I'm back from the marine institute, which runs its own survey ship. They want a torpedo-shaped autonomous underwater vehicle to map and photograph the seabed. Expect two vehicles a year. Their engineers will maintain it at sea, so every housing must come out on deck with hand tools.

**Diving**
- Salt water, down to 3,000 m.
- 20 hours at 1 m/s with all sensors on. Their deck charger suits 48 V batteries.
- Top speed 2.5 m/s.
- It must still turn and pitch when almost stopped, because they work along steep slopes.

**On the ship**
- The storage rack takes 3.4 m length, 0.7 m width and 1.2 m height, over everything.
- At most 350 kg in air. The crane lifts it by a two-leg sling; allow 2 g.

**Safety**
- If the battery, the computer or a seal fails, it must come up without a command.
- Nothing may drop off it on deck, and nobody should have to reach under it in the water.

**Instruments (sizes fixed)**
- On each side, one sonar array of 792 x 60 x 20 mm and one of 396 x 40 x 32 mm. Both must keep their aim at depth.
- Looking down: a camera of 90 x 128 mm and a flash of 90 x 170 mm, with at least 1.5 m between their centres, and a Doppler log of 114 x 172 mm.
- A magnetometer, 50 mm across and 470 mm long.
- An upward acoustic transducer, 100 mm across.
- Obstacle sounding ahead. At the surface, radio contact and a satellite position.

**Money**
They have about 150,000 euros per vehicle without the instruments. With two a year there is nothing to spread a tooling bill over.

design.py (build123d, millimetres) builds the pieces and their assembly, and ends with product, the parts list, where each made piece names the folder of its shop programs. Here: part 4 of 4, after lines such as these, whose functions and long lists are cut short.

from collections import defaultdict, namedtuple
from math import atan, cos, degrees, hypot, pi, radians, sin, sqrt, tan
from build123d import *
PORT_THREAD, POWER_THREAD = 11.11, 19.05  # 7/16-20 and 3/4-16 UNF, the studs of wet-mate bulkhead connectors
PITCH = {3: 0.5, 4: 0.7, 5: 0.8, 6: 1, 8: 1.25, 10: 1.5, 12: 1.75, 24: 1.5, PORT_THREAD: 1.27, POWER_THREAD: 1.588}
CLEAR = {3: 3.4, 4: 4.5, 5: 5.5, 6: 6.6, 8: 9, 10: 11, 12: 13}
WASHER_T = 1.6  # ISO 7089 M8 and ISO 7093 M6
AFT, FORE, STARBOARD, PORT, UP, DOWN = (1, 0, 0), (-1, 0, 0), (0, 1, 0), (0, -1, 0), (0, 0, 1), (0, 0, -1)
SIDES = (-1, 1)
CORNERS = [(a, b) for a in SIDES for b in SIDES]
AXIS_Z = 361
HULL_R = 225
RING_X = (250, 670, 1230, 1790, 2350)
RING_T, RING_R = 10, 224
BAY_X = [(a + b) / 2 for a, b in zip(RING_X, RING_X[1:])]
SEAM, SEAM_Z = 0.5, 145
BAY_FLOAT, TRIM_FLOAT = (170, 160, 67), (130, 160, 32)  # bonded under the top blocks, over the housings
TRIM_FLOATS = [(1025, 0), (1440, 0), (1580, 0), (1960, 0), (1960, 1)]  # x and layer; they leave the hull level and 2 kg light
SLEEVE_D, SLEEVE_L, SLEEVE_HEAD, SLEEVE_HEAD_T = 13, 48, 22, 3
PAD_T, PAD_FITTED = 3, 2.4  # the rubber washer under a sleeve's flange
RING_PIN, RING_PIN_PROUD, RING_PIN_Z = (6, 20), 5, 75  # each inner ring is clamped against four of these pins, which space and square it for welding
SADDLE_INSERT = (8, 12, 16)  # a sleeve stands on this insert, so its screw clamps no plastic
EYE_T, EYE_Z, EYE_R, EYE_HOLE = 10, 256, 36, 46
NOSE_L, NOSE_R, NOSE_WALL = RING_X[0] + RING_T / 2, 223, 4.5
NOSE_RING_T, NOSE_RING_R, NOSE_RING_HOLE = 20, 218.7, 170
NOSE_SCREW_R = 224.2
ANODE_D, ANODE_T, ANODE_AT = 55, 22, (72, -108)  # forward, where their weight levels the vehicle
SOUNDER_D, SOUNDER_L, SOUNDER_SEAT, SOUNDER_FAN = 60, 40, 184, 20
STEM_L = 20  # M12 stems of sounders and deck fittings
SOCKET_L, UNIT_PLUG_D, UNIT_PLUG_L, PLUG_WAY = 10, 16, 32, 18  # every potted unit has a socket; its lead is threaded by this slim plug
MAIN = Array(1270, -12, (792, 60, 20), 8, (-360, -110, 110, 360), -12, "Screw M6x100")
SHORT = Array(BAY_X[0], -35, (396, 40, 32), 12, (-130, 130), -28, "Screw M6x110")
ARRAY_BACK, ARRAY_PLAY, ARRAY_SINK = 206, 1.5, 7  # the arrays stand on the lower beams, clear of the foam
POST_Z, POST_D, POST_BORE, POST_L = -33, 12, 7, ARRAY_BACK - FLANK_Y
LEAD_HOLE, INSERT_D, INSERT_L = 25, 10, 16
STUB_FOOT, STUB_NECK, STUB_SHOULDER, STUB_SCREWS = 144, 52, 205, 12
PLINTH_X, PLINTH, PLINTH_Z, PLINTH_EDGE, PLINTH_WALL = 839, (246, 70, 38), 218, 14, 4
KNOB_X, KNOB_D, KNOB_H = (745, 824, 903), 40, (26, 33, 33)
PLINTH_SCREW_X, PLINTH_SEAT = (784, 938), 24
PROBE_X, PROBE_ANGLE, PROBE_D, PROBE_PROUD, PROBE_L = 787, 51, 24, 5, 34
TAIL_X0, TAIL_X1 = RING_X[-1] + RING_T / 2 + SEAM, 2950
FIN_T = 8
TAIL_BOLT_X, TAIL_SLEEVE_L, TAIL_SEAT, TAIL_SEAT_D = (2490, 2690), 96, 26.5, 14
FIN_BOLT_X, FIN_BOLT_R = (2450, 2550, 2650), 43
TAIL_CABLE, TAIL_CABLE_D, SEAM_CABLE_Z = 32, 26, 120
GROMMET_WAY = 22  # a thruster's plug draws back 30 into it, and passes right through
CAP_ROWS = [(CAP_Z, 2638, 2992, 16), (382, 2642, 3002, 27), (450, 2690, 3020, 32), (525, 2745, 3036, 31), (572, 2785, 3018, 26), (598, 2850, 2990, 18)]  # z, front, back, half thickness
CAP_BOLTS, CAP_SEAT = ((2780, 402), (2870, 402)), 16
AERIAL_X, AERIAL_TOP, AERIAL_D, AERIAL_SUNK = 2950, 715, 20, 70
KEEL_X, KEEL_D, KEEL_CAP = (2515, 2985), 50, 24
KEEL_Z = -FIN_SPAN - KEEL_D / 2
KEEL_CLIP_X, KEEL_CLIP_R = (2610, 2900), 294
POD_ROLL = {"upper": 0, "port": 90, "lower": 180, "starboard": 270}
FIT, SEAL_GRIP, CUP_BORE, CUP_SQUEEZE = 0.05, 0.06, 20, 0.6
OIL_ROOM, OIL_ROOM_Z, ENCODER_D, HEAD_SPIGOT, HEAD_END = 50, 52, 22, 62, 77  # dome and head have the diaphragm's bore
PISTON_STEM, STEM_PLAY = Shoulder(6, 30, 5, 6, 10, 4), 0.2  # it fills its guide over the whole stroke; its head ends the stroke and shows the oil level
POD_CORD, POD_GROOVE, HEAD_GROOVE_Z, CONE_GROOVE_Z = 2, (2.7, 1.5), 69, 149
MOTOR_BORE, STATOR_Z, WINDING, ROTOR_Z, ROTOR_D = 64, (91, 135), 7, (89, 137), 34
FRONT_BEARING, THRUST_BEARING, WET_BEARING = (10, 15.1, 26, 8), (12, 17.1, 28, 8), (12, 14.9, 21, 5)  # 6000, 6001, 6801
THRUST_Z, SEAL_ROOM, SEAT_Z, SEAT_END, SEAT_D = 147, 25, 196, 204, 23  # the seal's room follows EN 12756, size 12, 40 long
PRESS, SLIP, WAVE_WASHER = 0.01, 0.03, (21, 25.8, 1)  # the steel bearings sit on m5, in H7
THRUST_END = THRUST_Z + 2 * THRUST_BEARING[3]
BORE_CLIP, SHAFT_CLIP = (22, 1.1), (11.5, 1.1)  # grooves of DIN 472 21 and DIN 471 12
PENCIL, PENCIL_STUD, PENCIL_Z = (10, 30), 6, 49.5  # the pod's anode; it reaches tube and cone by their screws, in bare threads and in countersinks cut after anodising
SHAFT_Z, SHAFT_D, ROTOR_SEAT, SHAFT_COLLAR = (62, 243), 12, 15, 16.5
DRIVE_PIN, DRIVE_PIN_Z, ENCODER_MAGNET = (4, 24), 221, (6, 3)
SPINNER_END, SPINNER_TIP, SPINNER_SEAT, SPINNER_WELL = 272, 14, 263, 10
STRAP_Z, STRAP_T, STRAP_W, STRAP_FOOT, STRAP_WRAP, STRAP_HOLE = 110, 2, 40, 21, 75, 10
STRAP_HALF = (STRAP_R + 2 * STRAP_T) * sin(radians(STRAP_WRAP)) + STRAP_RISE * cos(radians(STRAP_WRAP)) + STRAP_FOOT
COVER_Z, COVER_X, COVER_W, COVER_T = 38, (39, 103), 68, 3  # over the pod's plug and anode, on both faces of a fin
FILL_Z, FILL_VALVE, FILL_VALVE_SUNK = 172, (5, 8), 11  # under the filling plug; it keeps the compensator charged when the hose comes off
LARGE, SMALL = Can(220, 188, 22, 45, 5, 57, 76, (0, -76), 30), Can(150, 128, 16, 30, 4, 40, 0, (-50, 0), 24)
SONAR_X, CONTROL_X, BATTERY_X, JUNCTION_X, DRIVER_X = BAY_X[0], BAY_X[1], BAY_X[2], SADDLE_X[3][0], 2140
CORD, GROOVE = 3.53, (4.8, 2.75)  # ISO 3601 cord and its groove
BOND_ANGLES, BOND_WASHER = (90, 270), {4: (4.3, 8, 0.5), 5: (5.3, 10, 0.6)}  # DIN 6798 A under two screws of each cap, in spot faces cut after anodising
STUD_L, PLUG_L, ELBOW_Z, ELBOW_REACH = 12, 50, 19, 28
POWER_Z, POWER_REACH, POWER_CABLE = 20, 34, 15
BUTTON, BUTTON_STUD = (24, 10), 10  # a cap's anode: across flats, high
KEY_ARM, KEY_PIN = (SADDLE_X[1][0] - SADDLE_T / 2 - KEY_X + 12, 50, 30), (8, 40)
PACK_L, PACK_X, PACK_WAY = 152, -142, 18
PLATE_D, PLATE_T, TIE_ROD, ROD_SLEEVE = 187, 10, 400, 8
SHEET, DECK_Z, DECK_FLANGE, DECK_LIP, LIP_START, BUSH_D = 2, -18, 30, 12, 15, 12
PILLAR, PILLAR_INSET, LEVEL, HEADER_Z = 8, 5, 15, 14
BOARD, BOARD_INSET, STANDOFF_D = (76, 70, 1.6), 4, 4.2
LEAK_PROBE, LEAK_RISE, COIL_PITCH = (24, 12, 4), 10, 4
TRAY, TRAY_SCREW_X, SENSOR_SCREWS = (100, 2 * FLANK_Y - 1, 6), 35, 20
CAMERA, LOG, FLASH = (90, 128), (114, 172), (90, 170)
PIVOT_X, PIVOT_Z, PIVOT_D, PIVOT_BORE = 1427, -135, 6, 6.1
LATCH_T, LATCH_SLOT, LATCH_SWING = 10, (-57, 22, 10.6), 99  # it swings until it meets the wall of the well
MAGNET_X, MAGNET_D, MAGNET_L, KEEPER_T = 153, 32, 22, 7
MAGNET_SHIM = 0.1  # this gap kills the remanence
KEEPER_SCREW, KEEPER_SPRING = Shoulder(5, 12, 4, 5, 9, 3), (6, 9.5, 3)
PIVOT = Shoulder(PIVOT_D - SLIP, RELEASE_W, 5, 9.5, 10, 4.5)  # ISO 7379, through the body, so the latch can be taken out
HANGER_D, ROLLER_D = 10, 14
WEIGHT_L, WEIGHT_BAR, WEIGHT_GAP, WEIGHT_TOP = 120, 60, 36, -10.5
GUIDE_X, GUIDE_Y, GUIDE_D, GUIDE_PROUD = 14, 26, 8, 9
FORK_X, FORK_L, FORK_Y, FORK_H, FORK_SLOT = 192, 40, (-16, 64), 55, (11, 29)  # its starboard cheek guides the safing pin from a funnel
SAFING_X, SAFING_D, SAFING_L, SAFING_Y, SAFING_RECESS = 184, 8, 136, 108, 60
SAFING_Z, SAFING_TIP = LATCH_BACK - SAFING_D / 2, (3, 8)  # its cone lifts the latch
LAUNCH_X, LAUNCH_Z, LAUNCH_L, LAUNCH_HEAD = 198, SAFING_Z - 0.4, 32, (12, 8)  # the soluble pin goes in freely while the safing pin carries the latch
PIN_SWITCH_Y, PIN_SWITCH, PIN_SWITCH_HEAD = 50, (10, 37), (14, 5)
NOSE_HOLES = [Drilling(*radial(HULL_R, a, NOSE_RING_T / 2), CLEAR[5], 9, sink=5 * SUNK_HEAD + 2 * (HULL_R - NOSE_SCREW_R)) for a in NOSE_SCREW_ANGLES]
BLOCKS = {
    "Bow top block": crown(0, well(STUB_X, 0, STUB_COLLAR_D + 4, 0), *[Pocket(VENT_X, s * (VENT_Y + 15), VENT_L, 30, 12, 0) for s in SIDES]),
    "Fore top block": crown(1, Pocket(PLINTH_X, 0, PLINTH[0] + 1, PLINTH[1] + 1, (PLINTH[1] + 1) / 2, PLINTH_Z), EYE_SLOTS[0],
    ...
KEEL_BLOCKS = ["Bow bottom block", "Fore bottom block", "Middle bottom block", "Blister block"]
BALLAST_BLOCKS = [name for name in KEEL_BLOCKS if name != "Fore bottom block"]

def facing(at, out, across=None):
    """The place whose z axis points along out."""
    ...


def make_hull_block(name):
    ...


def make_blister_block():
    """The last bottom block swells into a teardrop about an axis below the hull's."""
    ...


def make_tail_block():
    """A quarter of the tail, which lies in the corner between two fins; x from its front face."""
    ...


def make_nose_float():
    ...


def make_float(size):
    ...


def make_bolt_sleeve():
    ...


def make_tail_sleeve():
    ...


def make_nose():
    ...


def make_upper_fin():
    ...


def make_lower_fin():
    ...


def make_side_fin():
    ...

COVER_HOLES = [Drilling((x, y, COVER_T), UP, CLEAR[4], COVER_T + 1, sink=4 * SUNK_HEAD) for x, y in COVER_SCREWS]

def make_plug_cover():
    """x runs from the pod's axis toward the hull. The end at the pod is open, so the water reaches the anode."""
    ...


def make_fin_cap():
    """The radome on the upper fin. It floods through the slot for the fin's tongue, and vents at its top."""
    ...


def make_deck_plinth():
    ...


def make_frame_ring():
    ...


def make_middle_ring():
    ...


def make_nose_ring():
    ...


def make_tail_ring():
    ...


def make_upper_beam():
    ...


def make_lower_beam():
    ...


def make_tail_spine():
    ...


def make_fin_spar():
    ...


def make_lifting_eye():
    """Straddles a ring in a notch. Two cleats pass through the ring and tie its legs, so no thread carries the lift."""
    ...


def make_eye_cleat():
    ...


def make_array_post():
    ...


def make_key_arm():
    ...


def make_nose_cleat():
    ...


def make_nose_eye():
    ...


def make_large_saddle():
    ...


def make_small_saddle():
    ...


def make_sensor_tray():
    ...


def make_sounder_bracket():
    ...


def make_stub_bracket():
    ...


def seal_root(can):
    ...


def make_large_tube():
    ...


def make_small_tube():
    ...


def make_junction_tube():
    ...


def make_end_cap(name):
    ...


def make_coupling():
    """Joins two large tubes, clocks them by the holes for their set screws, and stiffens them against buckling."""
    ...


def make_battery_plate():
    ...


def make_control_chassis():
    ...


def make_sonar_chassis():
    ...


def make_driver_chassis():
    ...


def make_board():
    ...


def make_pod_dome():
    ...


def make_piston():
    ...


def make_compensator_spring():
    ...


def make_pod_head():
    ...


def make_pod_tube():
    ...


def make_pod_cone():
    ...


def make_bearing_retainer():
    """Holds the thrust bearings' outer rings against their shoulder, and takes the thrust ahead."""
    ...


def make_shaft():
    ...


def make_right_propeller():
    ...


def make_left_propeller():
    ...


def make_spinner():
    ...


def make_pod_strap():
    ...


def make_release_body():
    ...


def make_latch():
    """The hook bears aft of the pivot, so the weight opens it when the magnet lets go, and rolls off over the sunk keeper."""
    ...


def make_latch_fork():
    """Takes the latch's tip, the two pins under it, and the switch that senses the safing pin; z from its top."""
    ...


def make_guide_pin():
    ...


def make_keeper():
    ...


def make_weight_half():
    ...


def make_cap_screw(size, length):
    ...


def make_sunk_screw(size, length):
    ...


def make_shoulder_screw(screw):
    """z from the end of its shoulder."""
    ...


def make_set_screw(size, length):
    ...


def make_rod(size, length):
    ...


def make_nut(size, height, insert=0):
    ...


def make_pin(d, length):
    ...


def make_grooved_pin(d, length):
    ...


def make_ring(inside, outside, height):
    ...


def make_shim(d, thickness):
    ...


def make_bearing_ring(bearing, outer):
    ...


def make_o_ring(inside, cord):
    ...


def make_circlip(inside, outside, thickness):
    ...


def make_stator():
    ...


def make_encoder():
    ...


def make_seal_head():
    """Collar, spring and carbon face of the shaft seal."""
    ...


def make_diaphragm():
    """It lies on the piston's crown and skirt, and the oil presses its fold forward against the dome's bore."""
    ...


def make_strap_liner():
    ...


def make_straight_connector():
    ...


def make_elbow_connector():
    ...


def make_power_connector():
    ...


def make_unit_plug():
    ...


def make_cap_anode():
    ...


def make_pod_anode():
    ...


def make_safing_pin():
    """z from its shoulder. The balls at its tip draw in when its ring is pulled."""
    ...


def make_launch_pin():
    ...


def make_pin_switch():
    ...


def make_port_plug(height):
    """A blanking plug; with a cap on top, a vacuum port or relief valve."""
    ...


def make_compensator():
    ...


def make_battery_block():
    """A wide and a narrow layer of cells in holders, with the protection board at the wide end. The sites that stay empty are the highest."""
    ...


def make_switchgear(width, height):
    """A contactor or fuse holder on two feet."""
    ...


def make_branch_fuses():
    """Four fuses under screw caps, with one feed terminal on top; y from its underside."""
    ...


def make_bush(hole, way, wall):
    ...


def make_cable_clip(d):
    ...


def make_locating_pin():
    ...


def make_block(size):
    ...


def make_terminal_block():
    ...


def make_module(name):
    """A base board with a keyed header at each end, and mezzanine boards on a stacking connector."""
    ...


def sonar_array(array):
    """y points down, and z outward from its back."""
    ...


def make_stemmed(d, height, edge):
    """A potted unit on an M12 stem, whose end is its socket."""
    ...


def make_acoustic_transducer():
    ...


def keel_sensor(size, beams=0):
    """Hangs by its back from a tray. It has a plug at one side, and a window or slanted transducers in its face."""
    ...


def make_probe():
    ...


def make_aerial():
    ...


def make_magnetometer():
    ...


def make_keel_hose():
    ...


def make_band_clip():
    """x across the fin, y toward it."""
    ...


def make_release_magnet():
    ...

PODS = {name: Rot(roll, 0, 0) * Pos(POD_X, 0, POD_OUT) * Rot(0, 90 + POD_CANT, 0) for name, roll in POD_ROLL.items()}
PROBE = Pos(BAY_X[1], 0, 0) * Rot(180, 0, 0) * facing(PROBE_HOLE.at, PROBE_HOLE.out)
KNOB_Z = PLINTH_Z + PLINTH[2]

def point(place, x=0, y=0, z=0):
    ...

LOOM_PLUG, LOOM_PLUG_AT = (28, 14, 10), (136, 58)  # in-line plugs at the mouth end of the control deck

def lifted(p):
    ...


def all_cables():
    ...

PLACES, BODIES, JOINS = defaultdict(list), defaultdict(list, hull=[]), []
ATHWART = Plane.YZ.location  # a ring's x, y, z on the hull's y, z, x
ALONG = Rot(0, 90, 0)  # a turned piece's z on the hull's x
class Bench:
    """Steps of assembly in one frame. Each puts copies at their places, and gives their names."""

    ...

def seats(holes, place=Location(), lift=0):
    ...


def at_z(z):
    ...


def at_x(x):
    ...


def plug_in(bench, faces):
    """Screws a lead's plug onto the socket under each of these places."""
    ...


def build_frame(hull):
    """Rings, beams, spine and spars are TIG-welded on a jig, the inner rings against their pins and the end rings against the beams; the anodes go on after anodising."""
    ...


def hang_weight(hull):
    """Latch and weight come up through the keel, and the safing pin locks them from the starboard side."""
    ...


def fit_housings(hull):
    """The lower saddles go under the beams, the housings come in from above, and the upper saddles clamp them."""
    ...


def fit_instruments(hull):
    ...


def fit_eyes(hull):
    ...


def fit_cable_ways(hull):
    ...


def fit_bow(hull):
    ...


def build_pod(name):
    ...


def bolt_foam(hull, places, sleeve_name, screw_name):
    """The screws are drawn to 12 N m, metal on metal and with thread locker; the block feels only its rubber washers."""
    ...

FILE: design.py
def fit_tail(hull):
    for name, roll in POD_ROLL.items():
        hull.frame = Rot(roll, 0, 0)
        hull.put({"upper": "Upper fin", "lower": "Lower fin"}.get(name, "Side fin"), Pos(0, FIN_T / 2, 0) * Rot(90, 0, 0), UP, 250)
        hull.drive("Screw M8x20", [facing((x, FIN_T / 2, FIN_BOLT_R), STARBOARD) for x in FIN_BOLT_X])
    for roll in POD_ROLL.values():
        hull.frame = Rot(roll, 0, 0)
        hull.put("Tail block", at_x(TAIL_X0), (0, 1, 1), 400)
        bolt_foam(hull, [at_x(x) * Rot(-45, 0, 0) * at_z(TAIL_SEAT + TAIL_SLEEVE_L) for x in TAIL_BOLT_X], "Tail sleeve", "Screw M8x110")
    shafts = {}
    for name, hull.frame in PODS.items():
        pod, shafts[name] = build_pod(name)
        hull.fit(f"{name} pod", pod, STARBOARD, 80)
        for s in SIDES:
            lined = Bench(hull.frame)
            strap = lined.put("Pod strap", facing((-STRAP_HALF, s * FIN_T / 2, STRAP_Z), (0, s, 0), AFT))
            lined.put("Strap liner", at_z(STRAP_Z) * Rot(0, 0, s * 90), (0, -s, 0), join=(strap, "glue"))
            hull.fit(strap.lower(), lined, (0, s, 0), 50)
            cover = facing((0, s * FIN_T / 2, COVER_Z), (0, s, 0), AFT)
            hull.drive("Plug cover", [cover], 15)
            hull.drive("Sunk screw M4x10", seats(COVER_HOLES, cover), 12)
        for piece, s in (("Screw M6x20", 1), ("Lock nut M6", -1)):
            hull.drive(piece, [facing((a * (STRAP_HALF - STRAP_HOLE), s * (FIN_T / 2 + STRAP_T), STRAP_Z), (0, s, 0), UP) for a in SIDES], 30)
    for name, hull.frame in PODS.items():
        hull.body = f"{name} rotor"
        hull.put("Drive pin", facing((-DRIVE_PIN[1] / 2, 0, DRIVE_PIN_Z), AFT), FORE, 40, (shafts[name], "press"))
        hull.put("Right propeller" if HAND[name] > 0 else "Left propeller", travel=30)
        hull.put("Spinner", travel=20)
        hull.drive("Screw M5x30", [at_z(SPINNER_SEAT)], join=(shafts[name], "glue"))  # thread locker, since the shaft turns both ways
    hull.frame, hull.body = Location(), "hull"
    cap = hull.put("Fin cap", travel=100)
    hull.drive("Screw M5x40", [facing((x, -CAP_SEAT, z), PORT) for x, z in CAP_BOLTS], 70)
    hull.drive("Lock nut M5", [facing((x, CAP_SEAT, z), STARBOARD) for x, z in CAP_BOLTS])
    whip = Bench(Pos(AERIAL_X, 0, CAP_ROWS[-1][0]))
    JOINS.append([whip.put("Aerial"), cap, "glue"])
    plug_in(whip, [at_z(-AERIAL_SUNK)])
    hull.fit("aerial", whip, UP, 130)
    keel = Bench(at_z(KEEL_Z))
    tube = keel.put("Magnetometer", at_x(KEEL_X[0]) * ALONG)
    for x, way in zip(KEEL_CLIP_X, (FORE, AFT)):
        keel.put("Band clip", at_x(x) * ATHWART, way, 140, (tube, "clamp"))
    plug, = plug_in(keel, [at_x(KEEL_X[0]) * ALONG])
    keel.put("Keel hose", at_x(KEEL_X[0]), FORE, join=(plug, "press"))
    hull.fit("keel tube", keel, DOWN, 60)
    hull.drive("Screw M5x20", [facing((x, -FIN_T / 2 - 1, -KEEL_CLIP_R), PORT) for x in KEEL_CLIP_X])
    hull.drive("Lock nut M5", [facing((x, FIN_T / 2 + 1, -KEEL_CLIP_R), STARBOARD) for x in KEEL_CLIP_X])


def fit_blocks(hull, roll, names):
    for bay, name in enumerate(names):
        hull.frame = at_x(BAY_X[bay]) * Rot(roll, 0, 180 if roll < 0 and bay == 0 else 0)
        if roll == 0:
            bench = Bench(hull.frame)
            block = last = bench.put(name)
            for piece, size, places in (("Bay float", BAY_FLOAT, [(SONAR_X, 0), (DRIVER_X, 0)]), ("Trim float", TRIM_FLOAT, TRIM_FLOATS)):
                for x, layer in places:
                    if RING_X[bay] < x < RING_X[bay + 1]:
                        last = bench.put(piece, Pos(x - BAY_X[bay], 0, SEAM_Z - (layer + 0.5) * size[2]), DOWN, join=(last if layer else block, "glue"))
            hull.fit(name.lower(), bench, UP, 260)
        else:
            block = hull.put(name, travel=260)
        bolt_foam(hull, [Pos(x, y, BLOCKS[name].base + SLEEVE_L) for x, y in BLOCKS[name].bolts], "Bolt sleeve", "Screw M8x70")
        hull.drive("Foam insert", [Pos(p.x, p.y, p.floor) for p in BLOCKS[name].pockets if p.width == INSERT_D], join=(block, "glue"))
    hull.frame = Location()


def fit_array(hull, name, array, side):
    """Its lead is drawn out through the flank block and plugged on; the slack goes back inside while the top is still open."""
    hull.frame = facing((array.x, side * ARRAY_BACK, array.z), (0, side, 0), (side, 0, 0))
    posts = [Pos(x, array.z - POST_Z) for x in array.posts]
    hull.drive("Array post", [post * at_z(-POST_L) for post in posts], 100)
    bench = Bench(hull.frame)
    copy = bench.put(name)
    plug_in(bench, [Pos(0, array.z - array.lead_z)])
    hull.fit(copy.lower(), bench, UP, 60)
    hull.drive(array.screw, [post * at_z(array.size[2] - ARRAY_SINK) for post in posts], 130)
    hull.frame = Location()


def fit_skin(hull):
    fit_blocks(hull, 180, KEEL_BLOCKS)
    hang_weight(hull)
    probe = Bench(PROBE)
    probe.put("Water probe")
    plug_in(probe, [at_z(PROBE_PROUD - PROBE_L)])
    hull.fit("water probe", probe, PROBE.z_axis.direction, 80)  # screwed in while its lead is still free at the housing
    for side, name in zip(SIDES, ("port", "starboard")):
        fit_blocks(hull, -90 * side, ["Bow flank block", f"Fore {name} block", f"Middle {name} block", "Aft flank block"])
        fit_array(hull, "Short array", SHORT, side)
        fit_array(hull, "Main array", MAIN, side)
    fit_blocks(hull, 0, [f"{bay} top block" for bay in ("Bow", "Fore", "Middle", "Aft")])
    deck = Bench()
    deck.put("Deck plinth", Pos(PLINTH_X, 0, PLINTH_Z))
    for name, x in zip(("Strobe", "Stop switch", "Charging socket"), KNOB_X):
        deck.put(name, Pos(x, 0, KNOB_Z))
    deck.drive("Thin nut M12", [facing((x, 0, KNOB_Z - PLINTH_WALL), DOWN) for x in KNOB_X])
    plug_in(deck, [Pos(x, 0, KNOB_Z + SOCKET_L - STEM_L) for x in KNOB_X])
    hull.fit("deck fittings", deck, UP, 60)
    hull.drive("Screw M5x35", [Pos(x, 0, PLINTH_Z + PLINTH_SEAT) for x in PLINTH_SCREW_X], 60)
    nose = facing((NOSE_L, 0, 0), FORE, UP)
    hull.drive("Nose shim", seats(NOSE_HOLES, nose, NOSE_RING_R - HULL_R), join=("Nose ring-1", "glue"))  # dressed to suit the formed shell
    hull.put("Nose", nose, FORE, 280)
    hull.drive("Sunk screw M5x16", seats(NOSE_HOLES, nose, NOSE_SCREW_R - HULL_R))


def build_vehicle():
    hull = Bench()
    for stage in (build_frame, fit_bow, fit_eyes, fit_housings, fit_instruments, fit_cable_ways, fit_tail, fit_skin):
        stage(hull)
    return hull.steps


def copies(name, piece):
    return [at_z(AXIS_Z) * place * piece for place in PLACES[name]]


HAND = {"upper": 1, "port": -1, "lower": 1, "starboard": -1}  # opposite pods are alike, so steering gives no roll; one pair against the other trims it


# ---------------------------------------------------------------- bill of materials
YELLOW, FIN_GREY = "#d2b422 paint", "#a9afad paint"
MOTOR = "frameless brushless motor 64 x 58, 48 V 300 W, 1.9 N m, 1500 rpm"
SEAL = "mechanical face seal EN 12756 12 mm, carbon on ceramic"
HOLDING_MAGNET = "holding electromagnet with grooved armature plate, 48 V 4 W 250 N, both sealed in epoxy"
FASTENERS = {"Screw": "ISO4762", "Sunk screw": "ISO10642", "Set screw": "ISO4026", "Lock nut": "ISO7040", "Nut": "ISO4032", "Thin nut": "ISO4035", "Washer": "ISO7089"}


def made(material, finish, *names, **more):
    return {name: {"folder": name.lower().replace(" ", "_"), "material": material, "finish": finish, **more} for name in names}


def stainless(standard):
    return {"bought": standard, "material": "stainless steel 316", "finish": "stainless steel"}


def o_ring(inside, cord):
    return {"bought": f"ORING {inside:g}x{cord}", "material": "rubber NBR"}  # 90 Shore, named as fitted: the housings take ISO 3601 sizes 262 and 248, stretched


def thread(d, start, end, male=False):
    return {"male": male, "d": d, "pitch": PITCH[d], "from": start, "to": end}


def tapped_back(half, depth):
    return [thread(5, (a * half, b * half, 0), (a * half, b * half, depth)) for a, b in CORNERS]


def unit(name, material, finish, grams, threads=(), **more):
    return {"bought": name, "material": material, "finish": finish, "grams": grams, "threads": threads, **more}


STUD = [thread(PORT_THREAD, (0, 0, 0), (0, 0, -STUD_L), True)]
STEM = [thread(12, (0, 0, 0), (0, 0, -STEM_L), True)]


def shoulder_screw(screw, grams):
    return unit(f"shoulder screw {screw.d:.0f} x {screw.length}, thread M{screw.thread}", "stainless steel 316", "stainless steel", grams,
                [thread(screw.thread, (0, 0, 0), (0, 0, -screw.thread_l), True)])


def socket_thread(y=0, z=0):
    return [thread(12, (0, y, z), (0, y, z - SOCKET_L), True)]


PIECES = {
    **made("foam", YELLOW, *[name for name in BLOCKS if name not in BALLAST_BLOCKS], "Tail block", "Nose float", "Bay float", "Trim float"),
    **made("HDPE", "#d2b422 plastic", *BALLAST_BLOCKS),  # they take the knocks and right the hull; in foam it would need 16 kg of lead to dive
    **made("ASA", YELLOW, "Nose"),
    **made("PA12", YELLOW, "Fin cap", "Deck plinth"),
    **made("PA12", FIN_GREY, "Plug cover"),
    **made("acetal (POM)", "black plastic", "Large saddle", "Small saddle", "Junction tube", "Battery plate", "Release body", "Latch fork", "Key arm", "Piston", "Spinner"),
    **made("aluminium 5052-H32", FIN_GREY, "Upper fin", "Lower fin", "Side fin"),
    **made("aluminium 5052-H32", "anodised aluminium", "Frame ring", "Middle ring", "Nose ring", "Tail ring", "Sensor tray", "Stub bracket", "Control chassis", "Sonar chassis", "Driver chassis"),
    **made("aluminium 5052-H32", "black anodised aluminium", "Sounder bracket"),
    **made("aluminium 6061-T6", "anodised aluminium", "Upper beam", "Lower beam", "Tail spine", "Fin spar", "Eye cleat", "Nose cleat", "Array post"),
    **made("aluminium 6061-T6", "grey anodised aluminium", "Pod head", "Pod tube", "Pod cone"),
    **made("aluminium 6061-T6", "black anodised aluminium", "Bolt sleeve", "Tail sleeve"),
    **made("aluminium 7075-T6", "black anodised aluminium", "Large tube", "Small tube", "Large cap", "Small cap", "Battery cap", "Driver cap", "Coupling"),
    **made("titanium grade 2", "titanium", "Lifting eye", "Nose eye"),
    **made("stainless steel 316", "stainless steel", "Shaft", "Pod strap", "Bearing retainer", "Latch", "Guide pin"),
    **made("acetal (POM)", "#d2b422 plastic", "Pod dome"),
    **made("stainless steel 304", "stainless steel", "Compensator spring"),
    **made("PA12", "dark grey plastic", "Right propeller", "Left propeller"),
    **made("mild steel S235", "dark grey paint", "Weight half"),
    **made("FR4", "green plastic", "Driver board", "Safety board"),
    "Wide washer M6": unit("wide washer 6.4 x 18 x 1.6", "stainless steel 316", "stainless steel", 2.8),
    "Nose shim": {"bought": "NYLON M5"},
    "Rod sleeve": unit("insulating tube 6.2 x 8", "PTFE", "white plastic", 13),
    "Cable bush": unit("cable bush 8 x 12", "rubber NBR", "black rubber", 0.4),
    "Tie rod": stainless(f"ROD M6x{TIE_ROD}"),
    "Standoff": stainless("STANDOFF M3x10"),
    "Drive pin": stainless("ISO2338 4x24"),
    "Pivot pin": shoulder_screw(PIVOT, 19),
    "Keeper screw": shoulder_screw(KEEPER_SCREW, 4),
    "Piston stem": shoulder_screw(PISTON_STEM, 10),
    "Keeper spring": unit("multi-turn wave spring 6 x 9.5, 6 free, 1.5 solid, 12 N at 3", "stainless steel 316", "stainless steel", 0.4),
    "Serrated washer M4": unit("serrated washer DIN 6798 A 4.3", "stainless steel 316", "stainless steel", 0.1),
    "Serrated washer M5": unit("serrated washer DIN 6798 A 5.3", "stainless steel 316", "stainless steel", 0.2),
    "Foam pad": unit("rubber washer 13 x 22 x 3, 50 Shore", "rubber EPDM", "black rubber", 0.9),
    "Saddle insert": unit("key-locking threaded insert M8, M12 outside, 16 long", "stainless steel 316", "stainless steel", 7,
                          [thread(d, (0, 0, SADDLE_INSERT[2]), (0, 0, 0), male) for d, male in zip(SADDLE_INSERT, (False, True))]),
    "Ring pin": unit("half-length grooved pin ISO 8745, 6 x 20, aluminium", "aluminium 5052-H32", "anodised aluminium", 1.5),
    "Key pin": unit("half-length grooved pin ISO 8745, 8 x 40", "stainless steel 316", "stainless steel", 16),
    "Weight pin": stainless("ISO2338 10x100"),
    "Weight roller": unit("plain bush 10.2 x 14 x 35", "acetal (POM)", "white plastic", 3.6),
    "Safing pin": unit("ball-lock pin 8 x 160 with red pull ring and streamer", "stainless steel 17-4 PH", "red paint", 95),
    "Launch pin": unit("water-soluble safety pin 8 x 32 with crush ribs, gone after 10 minutes afloat", "PVA", "white plastic", 3),
    "Pin switch": unit("potted reed proximity switch M10 on a moulded lead, opens with steel within 4 mm, 30 V 0.1 A, 3,000 m", "epoxy", "black plastic", 10,
                       [thread(PIN_SWITCH[0], (0, 0, 0), (0, 0, -PIN_SWITCH[1]), True)]),
    "Large O-ring": o_ring(seal_root(LARGE), CORD),
    "Small O-ring": o_ring(seal_root(SMALL), CORD),
    "Head O-ring": o_ring(HEAD_SPIGOT - 2 * POD_GROOVE[1], POD_CORD),
    "Cone O-ring": o_ring(MOTOR_BORE - 2 * POD_GROOVE[1], POD_CORD),
    "Front bearing inner ring": {"bought": "BEARING 6000"},
    "Front bearing outer ring": {"bought": "BEARING 6000"},
    "Thrust bearing inner ring": {"bought": "BEARING 6001"},
    "Thrust bearing outer ring": {"bought": "BEARING 6001"},
    "Wet bearing inner ring": {"bought": "BEARING 6801", "material": "ceramic", "finish": "white ceramic"},
    "Wet bearing outer ring": {"bought": "BEARING 6801", "material": "ceramic", "finish": "white ceramic"},
    "Wave washer": unit("wave washer for a 26 mm bearing, 2.5 free, 40 N at 1", "spring steel", "blackened steel", 0.5),
    "Strap liner": unit("ribbed clamp liner 40 x 3, self-adhesive", "rubber EPDM", "black rubber", 11),
    "Encoder magnet": {"bought": "MAGNET 6x3"},
    "Shaft circlip": unit("circlip DIN 471 12 x 1", "spring steel", "blackened steel", 0.7, flexible=True),
    "Bore circlip": unit("circlip DIN 472 21 x 1, A4", "stainless steel 316", "stainless steel", 1, flexible=True),
    "Stator": unit(MOTOR, "electrical steel", "copper", 680),
    "Rotor": unit(MOTOR, "steel", "nickel", 265),
    "Encoder": unit("magnetic commutation encoder 3.3 V, potted, 22 mm", "epoxy", "black plastic", 9),
    "Seal head": unit(SEAL, "stainless steel 316", "stainless steel", 28),
    "Seal seat": unit(SEAL, "ceramic", "white ceramic", 8),
    "Seal cup": unit(SEAL, "rubber NBR", "black rubber", 1),
    "Diaphragm": unit("rolling diaphragm 50 x 42, 20 high, flange 58", "rubber NBR", "black rubber", 6),
    "Oil plug": unit("countersunk sealing screw M5x10 with O-ring", "stainless steel 316", "stainless steel", 2, [thread(5, (0, 0, -3.1), (0, 0, -10), True)]),
    "Filling valve": unit("screw-in ball check valve M5 x 8, opens inward at 0.5 bar, holds 400 bar", "stainless steel 316", "stainless steel", 1,
                          [thread(FILL_VALVE[0], (0, 0, 0), (0, 0, -FILL_VALVE[1]), True)]),
    "Foam insert": unit("bond-in threaded insert M5 x 16", "stainless steel 316", "stainless steel", 7, [thread(5, (0, 0, INSERT_L), (0, 0, 0))]),
    "Straight connector": unit("keyed wet-mate bulkhead socket 7/16-20 with straight plug, 300 V 20 A, 60 MPa", "titanium", "black plastic", 60, STUD),
    "Elbow connector": unit("keyed wet-mate bulkhead socket 7/16-20 with swivel elbow plug, 300 V 20 A, 60 MPa", "titanium", "black plastic", 60, STUD),
    "Power connector": unit("keyed wet-mate power socket 3/4-16 with swivel elbow plug, two poles of 10 mm2, 300 V 80 A, 60 MPa", "titanium", "black plastic", 130,
                            [thread(POWER_THREAD, (0, 0, 0), (0, 0, -STUD_L), True)]),
    "Unit plug": unit("keyed moulded cable plug with knurled M12 locking sleeve, 60 V 15 A, 60 MPa", "titanium", "black plastic", 15, [thread(12, (0, 0, 0), (0, 0, SOCKET_L + 1))]),
    "Loom plug": unit("keyed in-line plug and socket, 8-way 60 V 5 A, on a self-adhesive base", "PA6", "white plastic", 5),
    "Blanking plug": unit("blanking plug 7/16-20 with O-ring", "titanium", "titanium", 15, STUD),
    "Vacuum port": unit("vacuum test port 7/16-20 with sealed cap", "titanium", "titanium", 20, STUD),
    "Relief valve": unit("pressure relief valve 7/16-20, 0.7 bar", "titanium", "titanium", 26, STUD),
    "Oil compensator": unit("bellows oil compensator 45 ml, 7/16-20", "stainless steel 316", "stainless steel", 190, STUD),
    "Leak probe": unit("leak probe, two electrodes, self-adhesive, with keyed socket", "FR4", "red plastic", 2),
    "Terminal block": unit("terminal block 16-way 60 V 40 A", "PBT-GF30", "grey plastic", 80),
    "Battery block": unit("Li-ion battery 13S9P 46.8 V 31.5 Ah 1474 Wh with 40 A protection board (2 ms delay) and thermistor", "lithium-ion cells", "#2f6fb0 plastic", 6640),
    "Contactor": unit("DC contactor 60 V 100 A, coil 48 V 2 W with suppressor", "PBT-GF30", "black plastic", 190),
    "Precharge relay": unit("timed precharge relay 60 V with 22 ohm PTC, closes its contactor after 0.3 s, 48 V 0.2 W", "PBT-GF30", "black plastic", 30),
    "Charge diode": unit("ideal diode module 80 V 20 A", "PBT-GF30", "black plastic", 25),
    "Main relay": unit("DC relay 60 V 15 A, coil 48 V 0.9 W with suppressor", "PBT-GF30", "black plastic", 35),
    "Locating pin": unit("threaded locating pin M6 x 40 with cone point", "stainless steel 316", "stainless steel", 8, [thread(6, (0, 0, 0), (0, 0, -STUD_L), True)]),

    "Ring grommet": unit("open grommet 22 x 26 x 10", "rubber EPDM", "black rubber", 3),
    "Cable clip 6": unit("cable P-clip 6 mm", "PA6", "black plastic", 1),
    "Cable clip 8": unit("cable P-clip 8 mm", "PA6", "black plastic", 1),
    "Cable clip 10": unit("cable P-clip 10 mm", "PA6", "black plastic", 1),
    "Cable clip 15": unit("cable P-clip 15 mm", "PA6", "black plastic", 2),
    "Fuse block": unit("fuse block 70 V, fuses 70 A, 10 A and 15 A that break 2.5 kA, with return bar", "PBT-GF30", "red plastic", 50),
    "Branch fuses": unit("fuse holder 4-way with return bar, ceramic fuses 6.3 x 32, 15 A, that break 10 kA at 125 V DC", "PBT-GF30", "red plastic", 70),
    "Acoustic modem": unit("acoustic modem board set 24 V 5 W", "FR4", "green plastic", 260),
    "Heading unit": unit("attitude and heading sensor 5 V 1 W", "FR4", "green plastic", 80),
    "Control computer": unit("PC/104 computer stack with CAN and serial ports 5 V 8 W", "FR4", "green plastic", 380),
    "Network switch": unit("Ethernet switch and serial server 12 V 2 W", "FR4", "green plastic", 60),
    "Converter": unit("DC-DC converter 48 V to 24, 12 and 5 V, 150 W", "FR4", "green plastic", 190),
    "Sonar transceiver": unit("sonar transceiver, 5 channels, 24 V 12 W", "FR4", "green plastic", 340),
    "Sounder module": unit("echo sounder module, 2 channels, 24 V 2 W", "FR4", "green plastic", 50),
    "Payload computer": unit("PC/104 computer with flash disk 24 V 7 W", "FR4", "green plastic", 150),
    "Main array": unit("side-scan sonar array 80 kHz, potted on a metal backing with bolt bushes", "piezoceramic in epoxy", "#97999c plastic", 3200, socket_thread()),
    "Short array": unit("side-scan sonar array 500 kHz, potted on a metal backing with bolt bushes", "piezoceramic in epoxy", "#b4b8ae plastic", 1540, socket_thread(SHORT.z - SHORT.lead_z)),
    "Obstacle sounder": unit("echo sounder transducer 200 kHz, potted", "piezoceramic in epoxy", "dark grey plastic", 350, STEM),
    "Strobe": unit("recovery strobe 3,000 m with its own cell", "glass", "#6b3a3a plastic", 90, STEM),
    "Stop switch": unit("magnetic rotary stop switch RUN-STOP-OFF, three contacts, catch before OFF, 60 V 1 A, 3,000 m", "titanium", "dark grey plastic", 110, STEM),
    "Charging socket": unit("charging and data socket 60 V 15 A with pressure cap", "titanium", "dark grey plastic", 130, STEM),
    "Acoustic transducer": unit("acoustic modem and positioning transducer 12 kHz, 3,000 m", "piezoceramic in epoxy", "#9fb0a4 plastic", 3300, tapped_back(STUB_SCREWS, 12) + socket_thread()),
    "Camera": unit("still camera 24 V 4 W, 3,000 m", "titanium", "dark grey plastic", 2000, tapped_back(SENSOR_SCREWS, 13)),
    "Doppler log": unit("Doppler velocity log 24 V 3 W, 3,000 m", "titanium", "dark grey plastic", 4200, tapped_back(SENSOR_SCREWS, 13)),
    "Flash": unit("camera flash 24 V 10 W, 3,000 m", "titanium", "dark grey plastic", 2500, tapped_back(SENSOR_SCREWS, 13)),
    "Water probe": unit("conductivity, temperature and depth sensor 12 V 0.5 W", "titanium", "#d8d2b0 plastic", 55,
                        [thread(PROBE_D, (0, 0, 0), (0, 0, PROBE_PROUD - PROBE_L), True), *socket_thread(z=PROBE_PROUD - PROBE_L)]),
    "Aerial": unit("radio and GPS aerial with potted transceiver 12 V 2 W", "epoxy", "dark grey plastic", 90, socket_thread(z=-AERIAL_SUNK)),
    "Magnetometer": unit("fluxgate magnetometer 24 V 1 W, 3,000 m", "titanium", FIN_GREY, 2000, socket_thread()),
    "Keel hose": unit("moulded cable guard elbow 15.5 x 22", "rubber CR", "dark grey rubber", 50),
    "Band clip": unit("band clip 50 x 20", "stainless steel 316", "stainless steel", 32),
    "Release magnet": unit(HOLDING_MAGNET, "stainless steel 430", "nickel", 115, [thread(5, (0, 0, 0), (0, 0, -13))]),
    "Keeper": unit(HOLDING_MAGNET, "stainless steel 430", "nickel", 36, [thread(KEEPER_SCREW.thread, (0, 0, 0), (0, 0, KEEPER_T))]),
    "Magnet shim": unit("self-adhesive polyester disc 32 x 0.1", "PET", "white plastic", 0.1),
    "Anode": unit("disc anode 55 x 22", "zinc", "zinc", 365),
    "Cap anode": unit("hexagon anode 24 x 10 on an M6 stud", "zinc", "zinc", 38, [thread(6, (0, 0, 0), (0, 0, -BUTTON_STUD), True)]),
    "Pod anode": unit("pencil anode 10 x 30 on an M5 stud", "zinc", "zinc", 17, [thread(5, (0, 0, 0), (0, 0, -PENCIL_STUD), True)]),
}


PINS_OUT = {"safing pin": SAFING_L, "launch pin": LAUNCH_L + FORK_Y[0] + FORK_SLOT[0] / 2}  # both clear of the latch


def thrust(turns, **share):
    """A move of all four propellers; the named ones run at their share of it, astern if that is negative."""
    return {f"{name} propeller": -360 * turns * hand * share.get(name, 1) for name, hand in HAND.items()}


if __name__ == "__main__":
    order = build_vehicle()
    assembly = Compound(children=[
        *copies("Bow top block", make_hull_block("Bow top block")),  # Bow top block
        *copies("Fore top block", make_hull_block("Fore top block")),  # Fore top block
        *copies("Middle top block", make_hull_block("Middle top block")),  # Middle top block
        *copies("Aft top block", make_hull_block("Aft top block")),  # Aft top block
        *copies("Bow bottom block", make_hull_block("Bow bottom block")),  # Bow bottom block
        *copies("Fore bottom block", make_hull_block("Fore bottom block")),  # Fore bottom block
        *copies("Middle bottom block", make_hull_block("Middle bottom block")),  # Middle bottom block
        *copies("Blister block", make_blister_block()),  # Blister block
        *copies("Bow flank block", make_hull_block("Bow flank block")),  # Bow flank block
        *copies("Fore port block", make_hull_block("Fore port block")),  # Fore port block
        *copies("Fore starboard block", make_hull_block("Fore starboard block")),  # Fore starboard block
        *copies("Middle port block", make_hull_block("Middle port block")),  # Middle port block
        *copies("Middle starboard block", make_hull_block("Middle starboard block")),  # Middle starboard block
        *copies("Aft flank block", make_hull_block("Aft flank block")),  # Aft flank block
        *copies("Tail block", make_tail_block()),  # Tail block
        *copies("Nose float", make_nose_float()),  # Nose float
        *copies("Bay float", make_float(BAY_FLOAT)),  # Bay float
        *copies("Trim float", make_float(TRIM_FLOAT)),  # Trim float
        *copies("Nose", make_nose()),  # Nose
        *copies("Fin cap", make_fin_cap()),  # Fin cap
        *copies("Deck plinth", make_deck_plinth()),  # Deck plinth
        *copies("Plug cover", make_plug_cover()),  # Plug cover
        *copies("Bolt sleeve", make_bolt_sleeve()),  # Bolt sleeve
        *copies("Tail sleeve", make_tail_sleeve()),  # Tail sleeve
        *copies("Large saddle", make_large_saddle()),  # Large saddle
        *copies("Small saddle", make_small_saddle()),  # Small saddle
        *copies("Junction tube", make_junction_tube()),  # Junction tube
        *copies("Battery plate", make_battery_plate()),  # Battery plate
        *copies("Release body", make_release_body()),  # Release body
        *copies("Latch fork", make_latch_fork()),  # Latch fork
        *copies("Key arm", make_key_arm()),  # Key arm
        *copies("Piston", make_piston()),  # Piston
        *copies("Spinner", make_spinner()),  # Spinner
        *copies("Upper fin", make_upper_fin()),  # Upper fin
        *copies("Lower fin", make_lower_fin()),  # Lower fin
        *copies("Side fin", make_side_fin()),  # Side fin
        *copies("Frame ring", make_frame_ring()),  # Frame ring
        *copies("Middle ring", make_middle_ring()),  # Middle ring
        *copies("Nose ring", make_nose_ring()),  # Nose ring
        *copies("Tail ring", make_tail_ring()),  # Tail ring
        *copies("Sensor tray", make_sensor_tray()),  # Sensor tray
        *copies("Stub bracket", make_stub_bracket()),  # Stub bracket
        *copies("Control chassis", make_control_chassis()),  # Control chassis
        *copies("Sonar chassis", make_sonar_chassis()),  # Sonar chassis
        *copies("Driver chassis", make_driver_chassis()),  # Driver chassis
        *copies("Sounder bracket", make_sounder_bracket()),  # Sounder bracket
        *copies("Upper beam", make_upper_beam()),  # Upper beam
        *copies("Lower beam", make_lower_beam()),  # Lower beam
        *copies("Tail spine", make_tail_spine()),  # Tail spine
        *copies("Fin spar", make_fin_spar()),  # Fin spar
        *copies("Eye cleat", make_eye_cleat()),  # Eye cleat
        *copies("Nose cleat", make_nose_cleat()),  # Nose cleat
        *copies("Array post", make_array_post()),  # Array post
        *copies("Pod head", make_pod_head()),  # Pod head
        *copies("Pod tube", make_pod_tube()),  # Pod tube
        *copies("Pod cone", make_pod_cone()),  # Pod cone
        *copies("Large tube", make_large_tube()),  # Large tube
        *copies("Small tube", make_small_tube()),  # Small tube
        *copies("Large cap", make_end_cap("Large cap")),  # Large cap
        *copies("Battery cap", make_end_cap("Battery cap")),  # Battery cap
        *copies("Small cap", make_end_cap("Small cap")),  # Small cap
        *copies("Driver cap", make_end_cap("Driver cap")),  # Driver cap
        *copies("Coupling", make_coupling()),  # Coupling
        *copies("Lifting eye", make_lifting_eye()),  # Lifting eye
        *copies("Nose eye", make_nose_eye()),  # Nose eye
        *copies("Shaft", make_shaft()),  # Shaft
        *copies("Pod strap", make_pod_strap()),  # Pod strap
        *copies("Latch", make_latch()),  # Latch
        *copies("Guide pin", make_guide_pin()),  # Guide pin
        *copies("Bearing retainer", make_bearing_retainer()),  # Bearing retainer
        *copies("Pod dome", make_pod_dome()),  # Pod dome
        *copies("Compensator spring", make_compensator_spring()),  # Compensator spring
        *copies("Right propeller", make_right_propeller()),  # Right propeller
        *copies("Left propeller", make_left_propeller()),  # Left propeller
        *copies("Weight half", make_weight_half()),  # Weight half
        *copies("Driver board", make_board()),  # Driver board
        *copies("Safety board", make_board()),  # Safety board
        *copies("Screw M3x8", make_cap_screw(3, 8)),  # Screw M3x8
        *copies("Screw M3x16", make_cap_screw(3, 16)),  # Screw M3x16
        *copies("Screw M4x12", make_cap_screw(4, 12)),  # Screw M4x12
        *copies("Screw M4x25", make_cap_screw(4, 25)),  # Screw M4x25
        *copies("Screw M5x12", make_cap_screw(5, 12)),  # Screw M5x12
        *copies("Screw M5x16", make_cap_screw(5, 16)),  # Screw M5x16
        *copies("Screw M5x20", make_cap_screw(5, 20)),  # Screw M5x20
        *copies("Screw M5x30", make_cap_screw(5, 30)),  # Screw M5x30
        *copies("Screw M5x35", make_cap_screw(5, 35)),  # Screw M5x35
        *copies("Screw M5x40", make_cap_screw(5, 40)),  # Screw M5x40
        *copies("Screw M6x12", make_cap_screw(6, 12)),  # Screw M6x12
        *copies("Screw M6x16", make_cap_screw(6, 16)),  # Screw M6x16
        *copies("Screw M6x20", make_cap_screw(6, 20)),  # Screw M6x20
        *copies("Screw M6x30", make_cap_screw(6, 30)),  # Screw M6x30
        *copies("Screw M6x35", make_cap_screw(6, 35)),  # Screw M6x35
        *copies("Screw M6x100", make_cap_screw(6, 100)),  # Screw M6x100
        *copies("Screw M6x110", make_cap_screw(6, 110)),  # Screw M6x110
        *copies("Screw M8x20", make_cap_screw(8, 20)),  # Screw M8x20
        *copies("Screw M8x25", make_cap_screw(8, 25)),  # Screw M8x25
        *copies("Screw M8x55", make_cap_screw(8, 55)),  # Screw M8x55
        *copies("Screw M8x70", make_cap_screw(8, 70)),  # Screw M8x70
        *copies("Screw M8x110", make_cap_screw(8, 110)),  # Screw M8x110
        *copies("Screw M10x30", make_cap_screw(10, 30)),  # Screw M10x30
        *copies("Screw M10x45", make_cap_screw(10, 45)),  # Screw M10x45
        *copies("Sunk screw M3x10", make_sunk_screw(3, 10)),  # Sunk screw M3x10
        *copies("Sunk screw M4x10", make_sunk_screw(4, 10)),  # Sunk screw M4x10
        *copies("Sunk screw M4x14", make_sunk_screw(4, 14)),  # Sunk screw M4x14
        *copies("Sunk screw M5x16", make_sunk_screw(5, 16)),  # Sunk screw M5x16
        *copies("Sunk screw M5x40", make_sunk_screw(5, 40)),  # Sunk screw M5x40
        *copies("Set screw M6x20", make_set_screw(6, 20)),  # Set screw M6x20
        *copies("Lock nut M5", make_nut(5, 4.7, 1.5)),  # Lock nut M5
        *copies("Lock nut M6", make_nut(6, 5.2, 1.8)),  # Lock nut M6
        *copies("Lock nut M10", make_nut(10, 8.4, 3)),  # Lock nut M10
        *copies("Nut M10", make_nut(10, 8.4)),  # Nut M10
        *copies("Thin nut M12", make_nut(12, 6)),  # Thin nut M12
        *copies("Washer M8", make_ring(8.4, 16, WASHER_T)),  # Washer M8
        *copies("Wide washer M6", make_ring(6.4, 18, WASHER_T)),  # Wide washer M6
        *copies("Nose shim", make_ring(5.3, 10, 1)),  # Nose shim
        *copies("Rod sleeve", make_ring(6.2, ROD_SLEEVE, 2 * PACK_L - 0.2)),  # Rod sleeve
        *copies("Cable bush", make_bush(BUSH_D, 8, SHEET)),  # Cable bush
        *copies("Tie rod", make_rod(6, TIE_ROD)),  # Tie rod
        *copies("Standoff", make_ring(3, STANDOFF_D, SHEET + PILLAR)),  # Standoff
        *copies("Drive pin", make_pin(*DRIVE_PIN)),  # Drive pin
        *copies("Pivot pin", make_shoulder_screw(PIVOT)),  # Pivot pin
        *copies("Keeper screw", make_shoulder_screw(KEEPER_SCREW)),  # Keeper screw
        *copies("Piston stem", make_shoulder_screw(PISTON_STEM)),  # Piston stem
        *copies("Keeper spring", make_ring(*KEEPER_SPRING)),  # Keeper spring
        *copies("Serrated washer M4", make_ring(*BOND_WASHER[4])),  # Serrated washer M4
        *copies("Serrated washer M5", make_ring(*BOND_WASHER[5])),  # Serrated washer M5
        *copies("Foam pad", make_ring(SLEEVE_D, SLEEVE_HEAD, PAD_T)),  # Foam pad
        *copies("Saddle insert", make_ring(*SADDLE_INSERT)),  # Saddle insert
        *copies("Ring pin", make_grooved_pin(*RING_PIN)),  # Ring pin
        *copies("Key pin", make_grooved_pin(*KEY_PIN)),  # Key pin
        *copies("Weight pin", make_pin(HANGER_D, 100)),  # Weight pin
        *copies("Weight roller", make_ring(HANGER_D + 0.2, ROLLER_D, WEIGHT_GAP - 1)),  # Weight roller
        *copies("Safing pin", make_safing_pin()),  # Safing pin
        *copies("Launch pin", make_launch_pin()),  # Launch pin
        *copies("Pin switch", make_pin_switch()),  # Pin switch
        *copies("Large O-ring", make_o_ring(seal_root(LARGE), CORD)),  # Large O-ring
        *copies("Small O-ring", make_o_ring(seal_root(SMALL), CORD)),  # Small O-ring
        *copies("Head O-ring", make_o_ring(HEAD_SPIGOT - 2 * POD_GROOVE[1], POD_CORD)),  # Head O-ring
        *copies("Cone O-ring", make_o_ring(MOTOR_BORE - 2 * POD_GROOVE[1], POD_CORD)),  # Cone O-ring
        *copies("Front bearing inner ring", make_bearing_ring(FRONT_BEARING, False)),  # Front bearing inner ring
        *copies("Front bearing outer ring", make_bearing_ring(FRONT_BEARING, True)),  # Front bearing outer ring
        *copies("Thrust bearing inner ring", make_bearing_ring(THRUST_BEARING, False)),  # Thrust bearing inner ring
        *copies("Thrust bearing outer ring", make_bearing_ring(THRUST_BEARING, True)),  # Thrust bearing outer ring
        *copies("Wet bearing inner ring", make_bearing_ring(WET_BEARING, False)),  # Wet bearing inner ring
        *copies("Wet bearing outer ring", make_bearing_ring(WET_BEARING, True)),  # Wet bearing outer ring
        *copies("Wave washer", make_ring(*WAVE_WASHER)),  # Wave washer
        *copies("Strap liner", make_strap_liner()),  # Strap liner
        *copies("Encoder magnet", make_pin(*ENCODER_MAGNET)),  # Encoder magnet
        *copies("Shaft circlip", make_circlip(SHAFT_CLIP[0], 16, 1)),  # Shaft circlip
        *copies("Bore circlip", make_circlip(18, BORE_CLIP[0], 1)),  # Bore circlip
        *copies("Stator", make_stator()),  # Stator
        *copies("Rotor", make_ring(ROTOR_SEAT, ROTOR_D, ROTOR_Z[1] - ROTOR_Z[0])),  # Rotor
        *copies("Encoder", make_encoder()),  # Encoder
        *copies("Seal head", make_seal_head()),  # Seal head
        *copies("Seal seat", make_ring(SHAFT_D + 1, CUP_BORE, SEAT_END - SEAT_Z)),  # Seal seat
        *copies("Seal cup", make_ring(CUP_BORE, SEAT_D + CUP_SQUEEZE, SEAT_END - SEAT_Z)),  # Seal cup
        *copies("Diaphragm", make_diaphragm()),  # Diaphragm
        *copies("Oil plug", make_sunk_screw(5, 10)),  # Oil plug
        *copies("Filling valve", make_set_screw(*FILL_VALVE)),  # Filling valve
        *copies("Foam insert", make_ring(5, INSERT_D - 0.2, INSERT_L)),  # Foam insert
        *copies("Straight connector", make_straight_connector()),  # Straight connector
        *copies("Elbow connector", make_elbow_connector()),  # Elbow connector
        *copies("Power connector", make_power_connector()),  # Power connector
        *copies("Unit plug", make_unit_plug()),  # Unit plug
        *copies("Loom plug", make_block(LOOM_PLUG)),  # Loom plug
        *copies("Blanking plug", make_port_plug(7)),  # Blanking plug
        *copies("Vacuum port", make_port_plug(14)),  # Vacuum port
        *copies("Relief valve", make_port_plug(22)),  # Relief valve
        *copies("Oil compensator", make_compensator()),  # Oil compensator
        *copies("Leak probe", make_block(LEAK_PROBE)),  # Leak probe
        *copies("Terminal block", make_terminal_block()),  # Terminal block
        *copies("Battery block", make_battery_block()),  # Battery block
        *copies("Contactor", make_switchgear(40, 40)),  # Contactor
        *copies("Precharge relay", make_switchgear(18, 22)),  # Precharge relay
        *copies("Charge diode", make_switchgear(18, 18)),  # Charge diode
        *copies("Main relay", make_switchgear(20, 22)),  # Main relay
        *copies("Locating pin", make_locating_pin()),  # Locating pin
        *copies("Ring grommet", make_bush(TAIL_CABLE_D, GROMMET_WAY, RING_T)),  # Ring grommet
        *copies("Cable clip 6", make_cable_clip(6)),  # Cable clip 6
        *copies("Cable clip 8", make_cable_clip(8)),  # Cable clip 8
        *copies("Cable clip 10", make_cable_clip(10)),  # Cable clip 10
        *copies("Cable clip 15", make_cable_clip(POWER_CABLE)),  # Cable clip 15
        *copies("Fuse block", make_switchgear(24, 20)),  # Fuse block
        *copies("Branch fuses", make_branch_fuses()),  # Branch fuses
        *copies("Acoustic modem", make_module("Acoustic modem")),  # Acoustic modem
        *copies("Heading unit", make_module("Heading unit")),  # Heading unit
        *copies("Control computer", make_module("Control computer")),  # Control computer
        *copies("Network switch", make_module("Network switch")),  # Network switch
        *copies("Converter", make_module("Converter")),  # Converter
        *copies("Sonar transceiver", make_module("Sonar transceiver")),  # Sonar transceiver
        *copies("Sounder module", make_module("Sounder module")),  # Sounder module
        *copies("Payload computer", make_module("Payload computer")),  # Payload computer
        *copies("Main array", sonar_array(MAIN)),  # Main array
        *copies("Short array", sonar_array(SHORT)),  # Short array
        *copies("Obstacle sounder", make_stemmed(SOUNDER_D, SOUNDER_L, 4)),  # Obstacle sounder
        *copies("Strobe", make_stemmed(KNOB_D, KNOB_H[0], 16)),  # Strobe
        *copies("Stop switch", make_stemmed(KNOB_D, KNOB_H[1], 9)),  # Stop switch
        *copies("Charging socket", make_stemmed(KNOB_D, KNOB_H[2], 9)),  # Charging socket
        *copies("Acoustic transducer", make_acoustic_transducer()),  # Acoustic transducer
        *copies("Camera", keel_sensor(CAMERA)),  # Camera
        *copies("Doppler log", keel_sensor(LOG, 4)),  # Doppler log
        *copies("Flash", keel_sensor(FLASH)),  # Flash
        *copies("Water probe", make_probe()),  # Water probe
        *copies("Aerial", make_aerial()),  # Aerial
        *copies("Magnetometer", make_magnetometer()),  # Magnetometer
        *copies("Keel hose", make_keel_hose()),  # Keel hose
        *copies("Band clip", make_band_clip()),  # Band clip
        *copies("Release magnet", make_release_magnet()),  # Release magnet
        *copies("Keeper", make_keeper()),  # Keeper
        *copies("Magnet shim", make_shim(MAGNET_D, MAGNET_SHIM)),  # Magnet shim
        *copies("Anode", make_ring(CLEAR[6], ANODE_D, ANODE_T)),  # Anode
        *copies("Cap anode", make_cap_anode()),  # Cap anode
        *copies("Pod anode", make_pod_anode()),  # Pod anode
    ])
    product = {
        "name": "MMT-3000 autonomous underwater vehicle",
        "yearly": 2,
        "pieces": {**PIECES,
                   **{name: stainless(name.replace(kind, standard)) for name in PLACES for kind, standard in FASTENERS.items() if name.startswith(f"{kind} M")}},
        "bodies": BODIES,
        "joins": JOINS,  # every screw in metal that carries no anode current is set with thread locker, which is listed only on the shafts
        "joints": [*[{"name": f"{name} propeller", "type": "hinge", "on": "hull", "moves": f"{name} rotor", "at": lifted(point(pod, z=THRUST_END)), "axis": list(pod.z_axis.direction)}
                     for name, pod in PODS.items()],
                   {"name": "safing pin", "type": "slide", "on": "hull", "moves": "safing pin", "at": lifted((PIVOT_X + SAFING_X, 0, PIVOT_Z + SAFING_Z)), "axis": STARBOARD,
                    "range": [0, SAFING_L], "comes_out": True},  # worked on deck only: it is pulled once the launch pin is in, and the weight is always shed before the lift back
                   {"name": "launch pin", "type": "slide", "on": "hull", "moves": "launch pin", "at": lifted((PIVOT_X + LAUNCH_X, 0, PIVOT_Z + LAUNCH_Z)), "axis": PORT,
                    "range": [0, LAUNCH_L], "comes_out": True},  # it locks the latch on the crane and then melts
                   {"name": "latch", "type": "hinge", "on": "hull", "moves": "latch", "at": lifted((PIVOT_X, 0, PIVOT_Z)), "axis": STARBOARD, "range": [0, LATCH_SWING],
                    "after": PINS_OUT, "holds_by": "load"},  # the magnet holds it shut, over 130 N across its shim against 52 at 2 g; without current the weight swings it open, with 21 N under water
                   {"name": "drop", "type": "slide", "on": "hull", "moves": "weight", "at": lifted((PIVOT_X + GUIDE_X, 0, PIVOT_Z + WEIGHT_TOP)), "axis": DOWN, "range": [0, 140],
                    "comes_out": True, "after": {**PINS_OUT, "latch": LATCH_SWING}, "holds_by": "load"}],  # it lies on the latch, starts down as that opens, and falls free past its guide pins
        "stops": [{"joint": "latch", "at": 0, "between": ["Keeper-1", "Magnet shim-1"]}],
        "drives": [{"joint": f"{name} propeller", "by": [f"Stator-{k}", f"Rotor-{k}"], "rated": 1.9, "peak": 4, "speed": 9000, "brake": False} for k, name in enumerate(PODS, 1)],
        "balances": True,  # it swims
        "stands": False,  # it has no feet: out of the water it hangs by its two eyes, or lies in the ship's cradle
        # Rails
        #   48 V drives, 28 A rated, 60 A peak: two battery blocks (40 A each) > 70 A fuse > 100 A contactor > 80 A connectors and 15 mm cable (2 x 10 mm2)
        #     > four 15 A fuses behind the drivers' cap > four flat leads (2.5 mm2) > four driver boards with 16 A plugs.
        #     A shorted bridge draws 1.2 kA, which its fuse clears in under 1 ms, before the blocks' protection acts. Each board clamps what its motor feeds back.
        #   48 V hotel, 3 A: 10 A fuse > main relay > 10 mm hotel lead > safety board > converter.
        #   Charging, 12 A: deck socket > 8 mm cable > diode > 15 A fuse; the diode keeps socket and cable dead.
        #   24 V, 4 A, from the converter: modem; sonar housing and camera (8 mm link); log, flash, magnetometer (10 mm trunk, junction box).
        #   12 V, 2 A: network switch, water probe, aerial (trunk). 5 V, 4 A: control computer, and through it the heading unit.
        #   Each board makes its own 3.3 V, a driver also 12 V for its gates.
        # Endurance: 90% of 2,948 Wh is 20.4 h at 130 W, which is 1 m/s with all sensors on; 12 h at 1.5 m/s, and 3.4 h at 2.5.
        # Drives: each stator and its encoder > 7 mm cable through its fin > its driver board (7 A, 15 A peak); CAN by the trunk and a 6 mm cable,
        #   with 120 ohms on the safety board and on the last driver. No brakes.
        # Stop: the precharge relay hangs on the safety board (hotel lead) and the deck switch (6 mm cable) in series, so either cuts the drives.
        #   It fills the drivers' capacitors before it feeds the contactor's coil, so the contacts don't weld; unfed, it opens both ways to the drivers.
        #   At STOP the magnet stays fed, and the safety board holds the weight whatever the computer does. OFF opens the main relay, once the safing pin is in.
        # Release: safety board > 6 mm cable > holding magnet. At RUN a leak, a silent computer or a flat battery drops the weight.
        #   Pin switch > 6 mm cable > junction box > trunk > safety board, which allows no dive while the safing pin is in or this line is broken.
        # Leaks: eight probes in parallel > a pair in the link, the trunk and the hotel lead > safety board.
        # Data: deck socket > 8 mm cable > battery cap > hotel lead > network switch > both computers.
        # Sensors: arrays (6 mm) > sonar transceiver; sounders (5 mm) > sounder module and transceiver; camera (6 mm) > payload computer;
        #   stub (6 mm) > modem; probe (5 mm) > serial server; strobe (5 mm), log, magnetometer and aerial (6 mm) > control computer.
        "cables": all_cables(),
        "order": order,
        "show": [{"move": PINS_OUT, "seconds": 0.5},  # arm the release
                 {"move": thrust(3), "seconds": 1.6, "steady": True},  # ahead
                 {"move": thrust(5, lower=0.2), "seconds": 1.2, "steady": True},  # dive
                 {"move": thrust(7, lower=3 / 7, port=3 / 7), "seconds": 1.2, "steady": True},  # turn to port
                 {"move": {"latch": LATCH_SWING}, "seconds": 0.6}, {"move": {"drop": 140}, "seconds": 1}],  # shed the weight to surface
        "spec": {"grams": 316000, "size": [3060, None, None], "volts": 48, "watts": 130, "run_hours": 20, "ip": 68,  # sealed against 300 bar from outside
                 "loads": [{"on": f"Lifting eye-{k}", "newtons": 3100, "way": UP, "at": lifted((x, 0, EYE_Z + EYE_HOLE / 2))} for k, x in enumerate(RING_X[2:4], 1)]},  # a lift at 2 g
    }
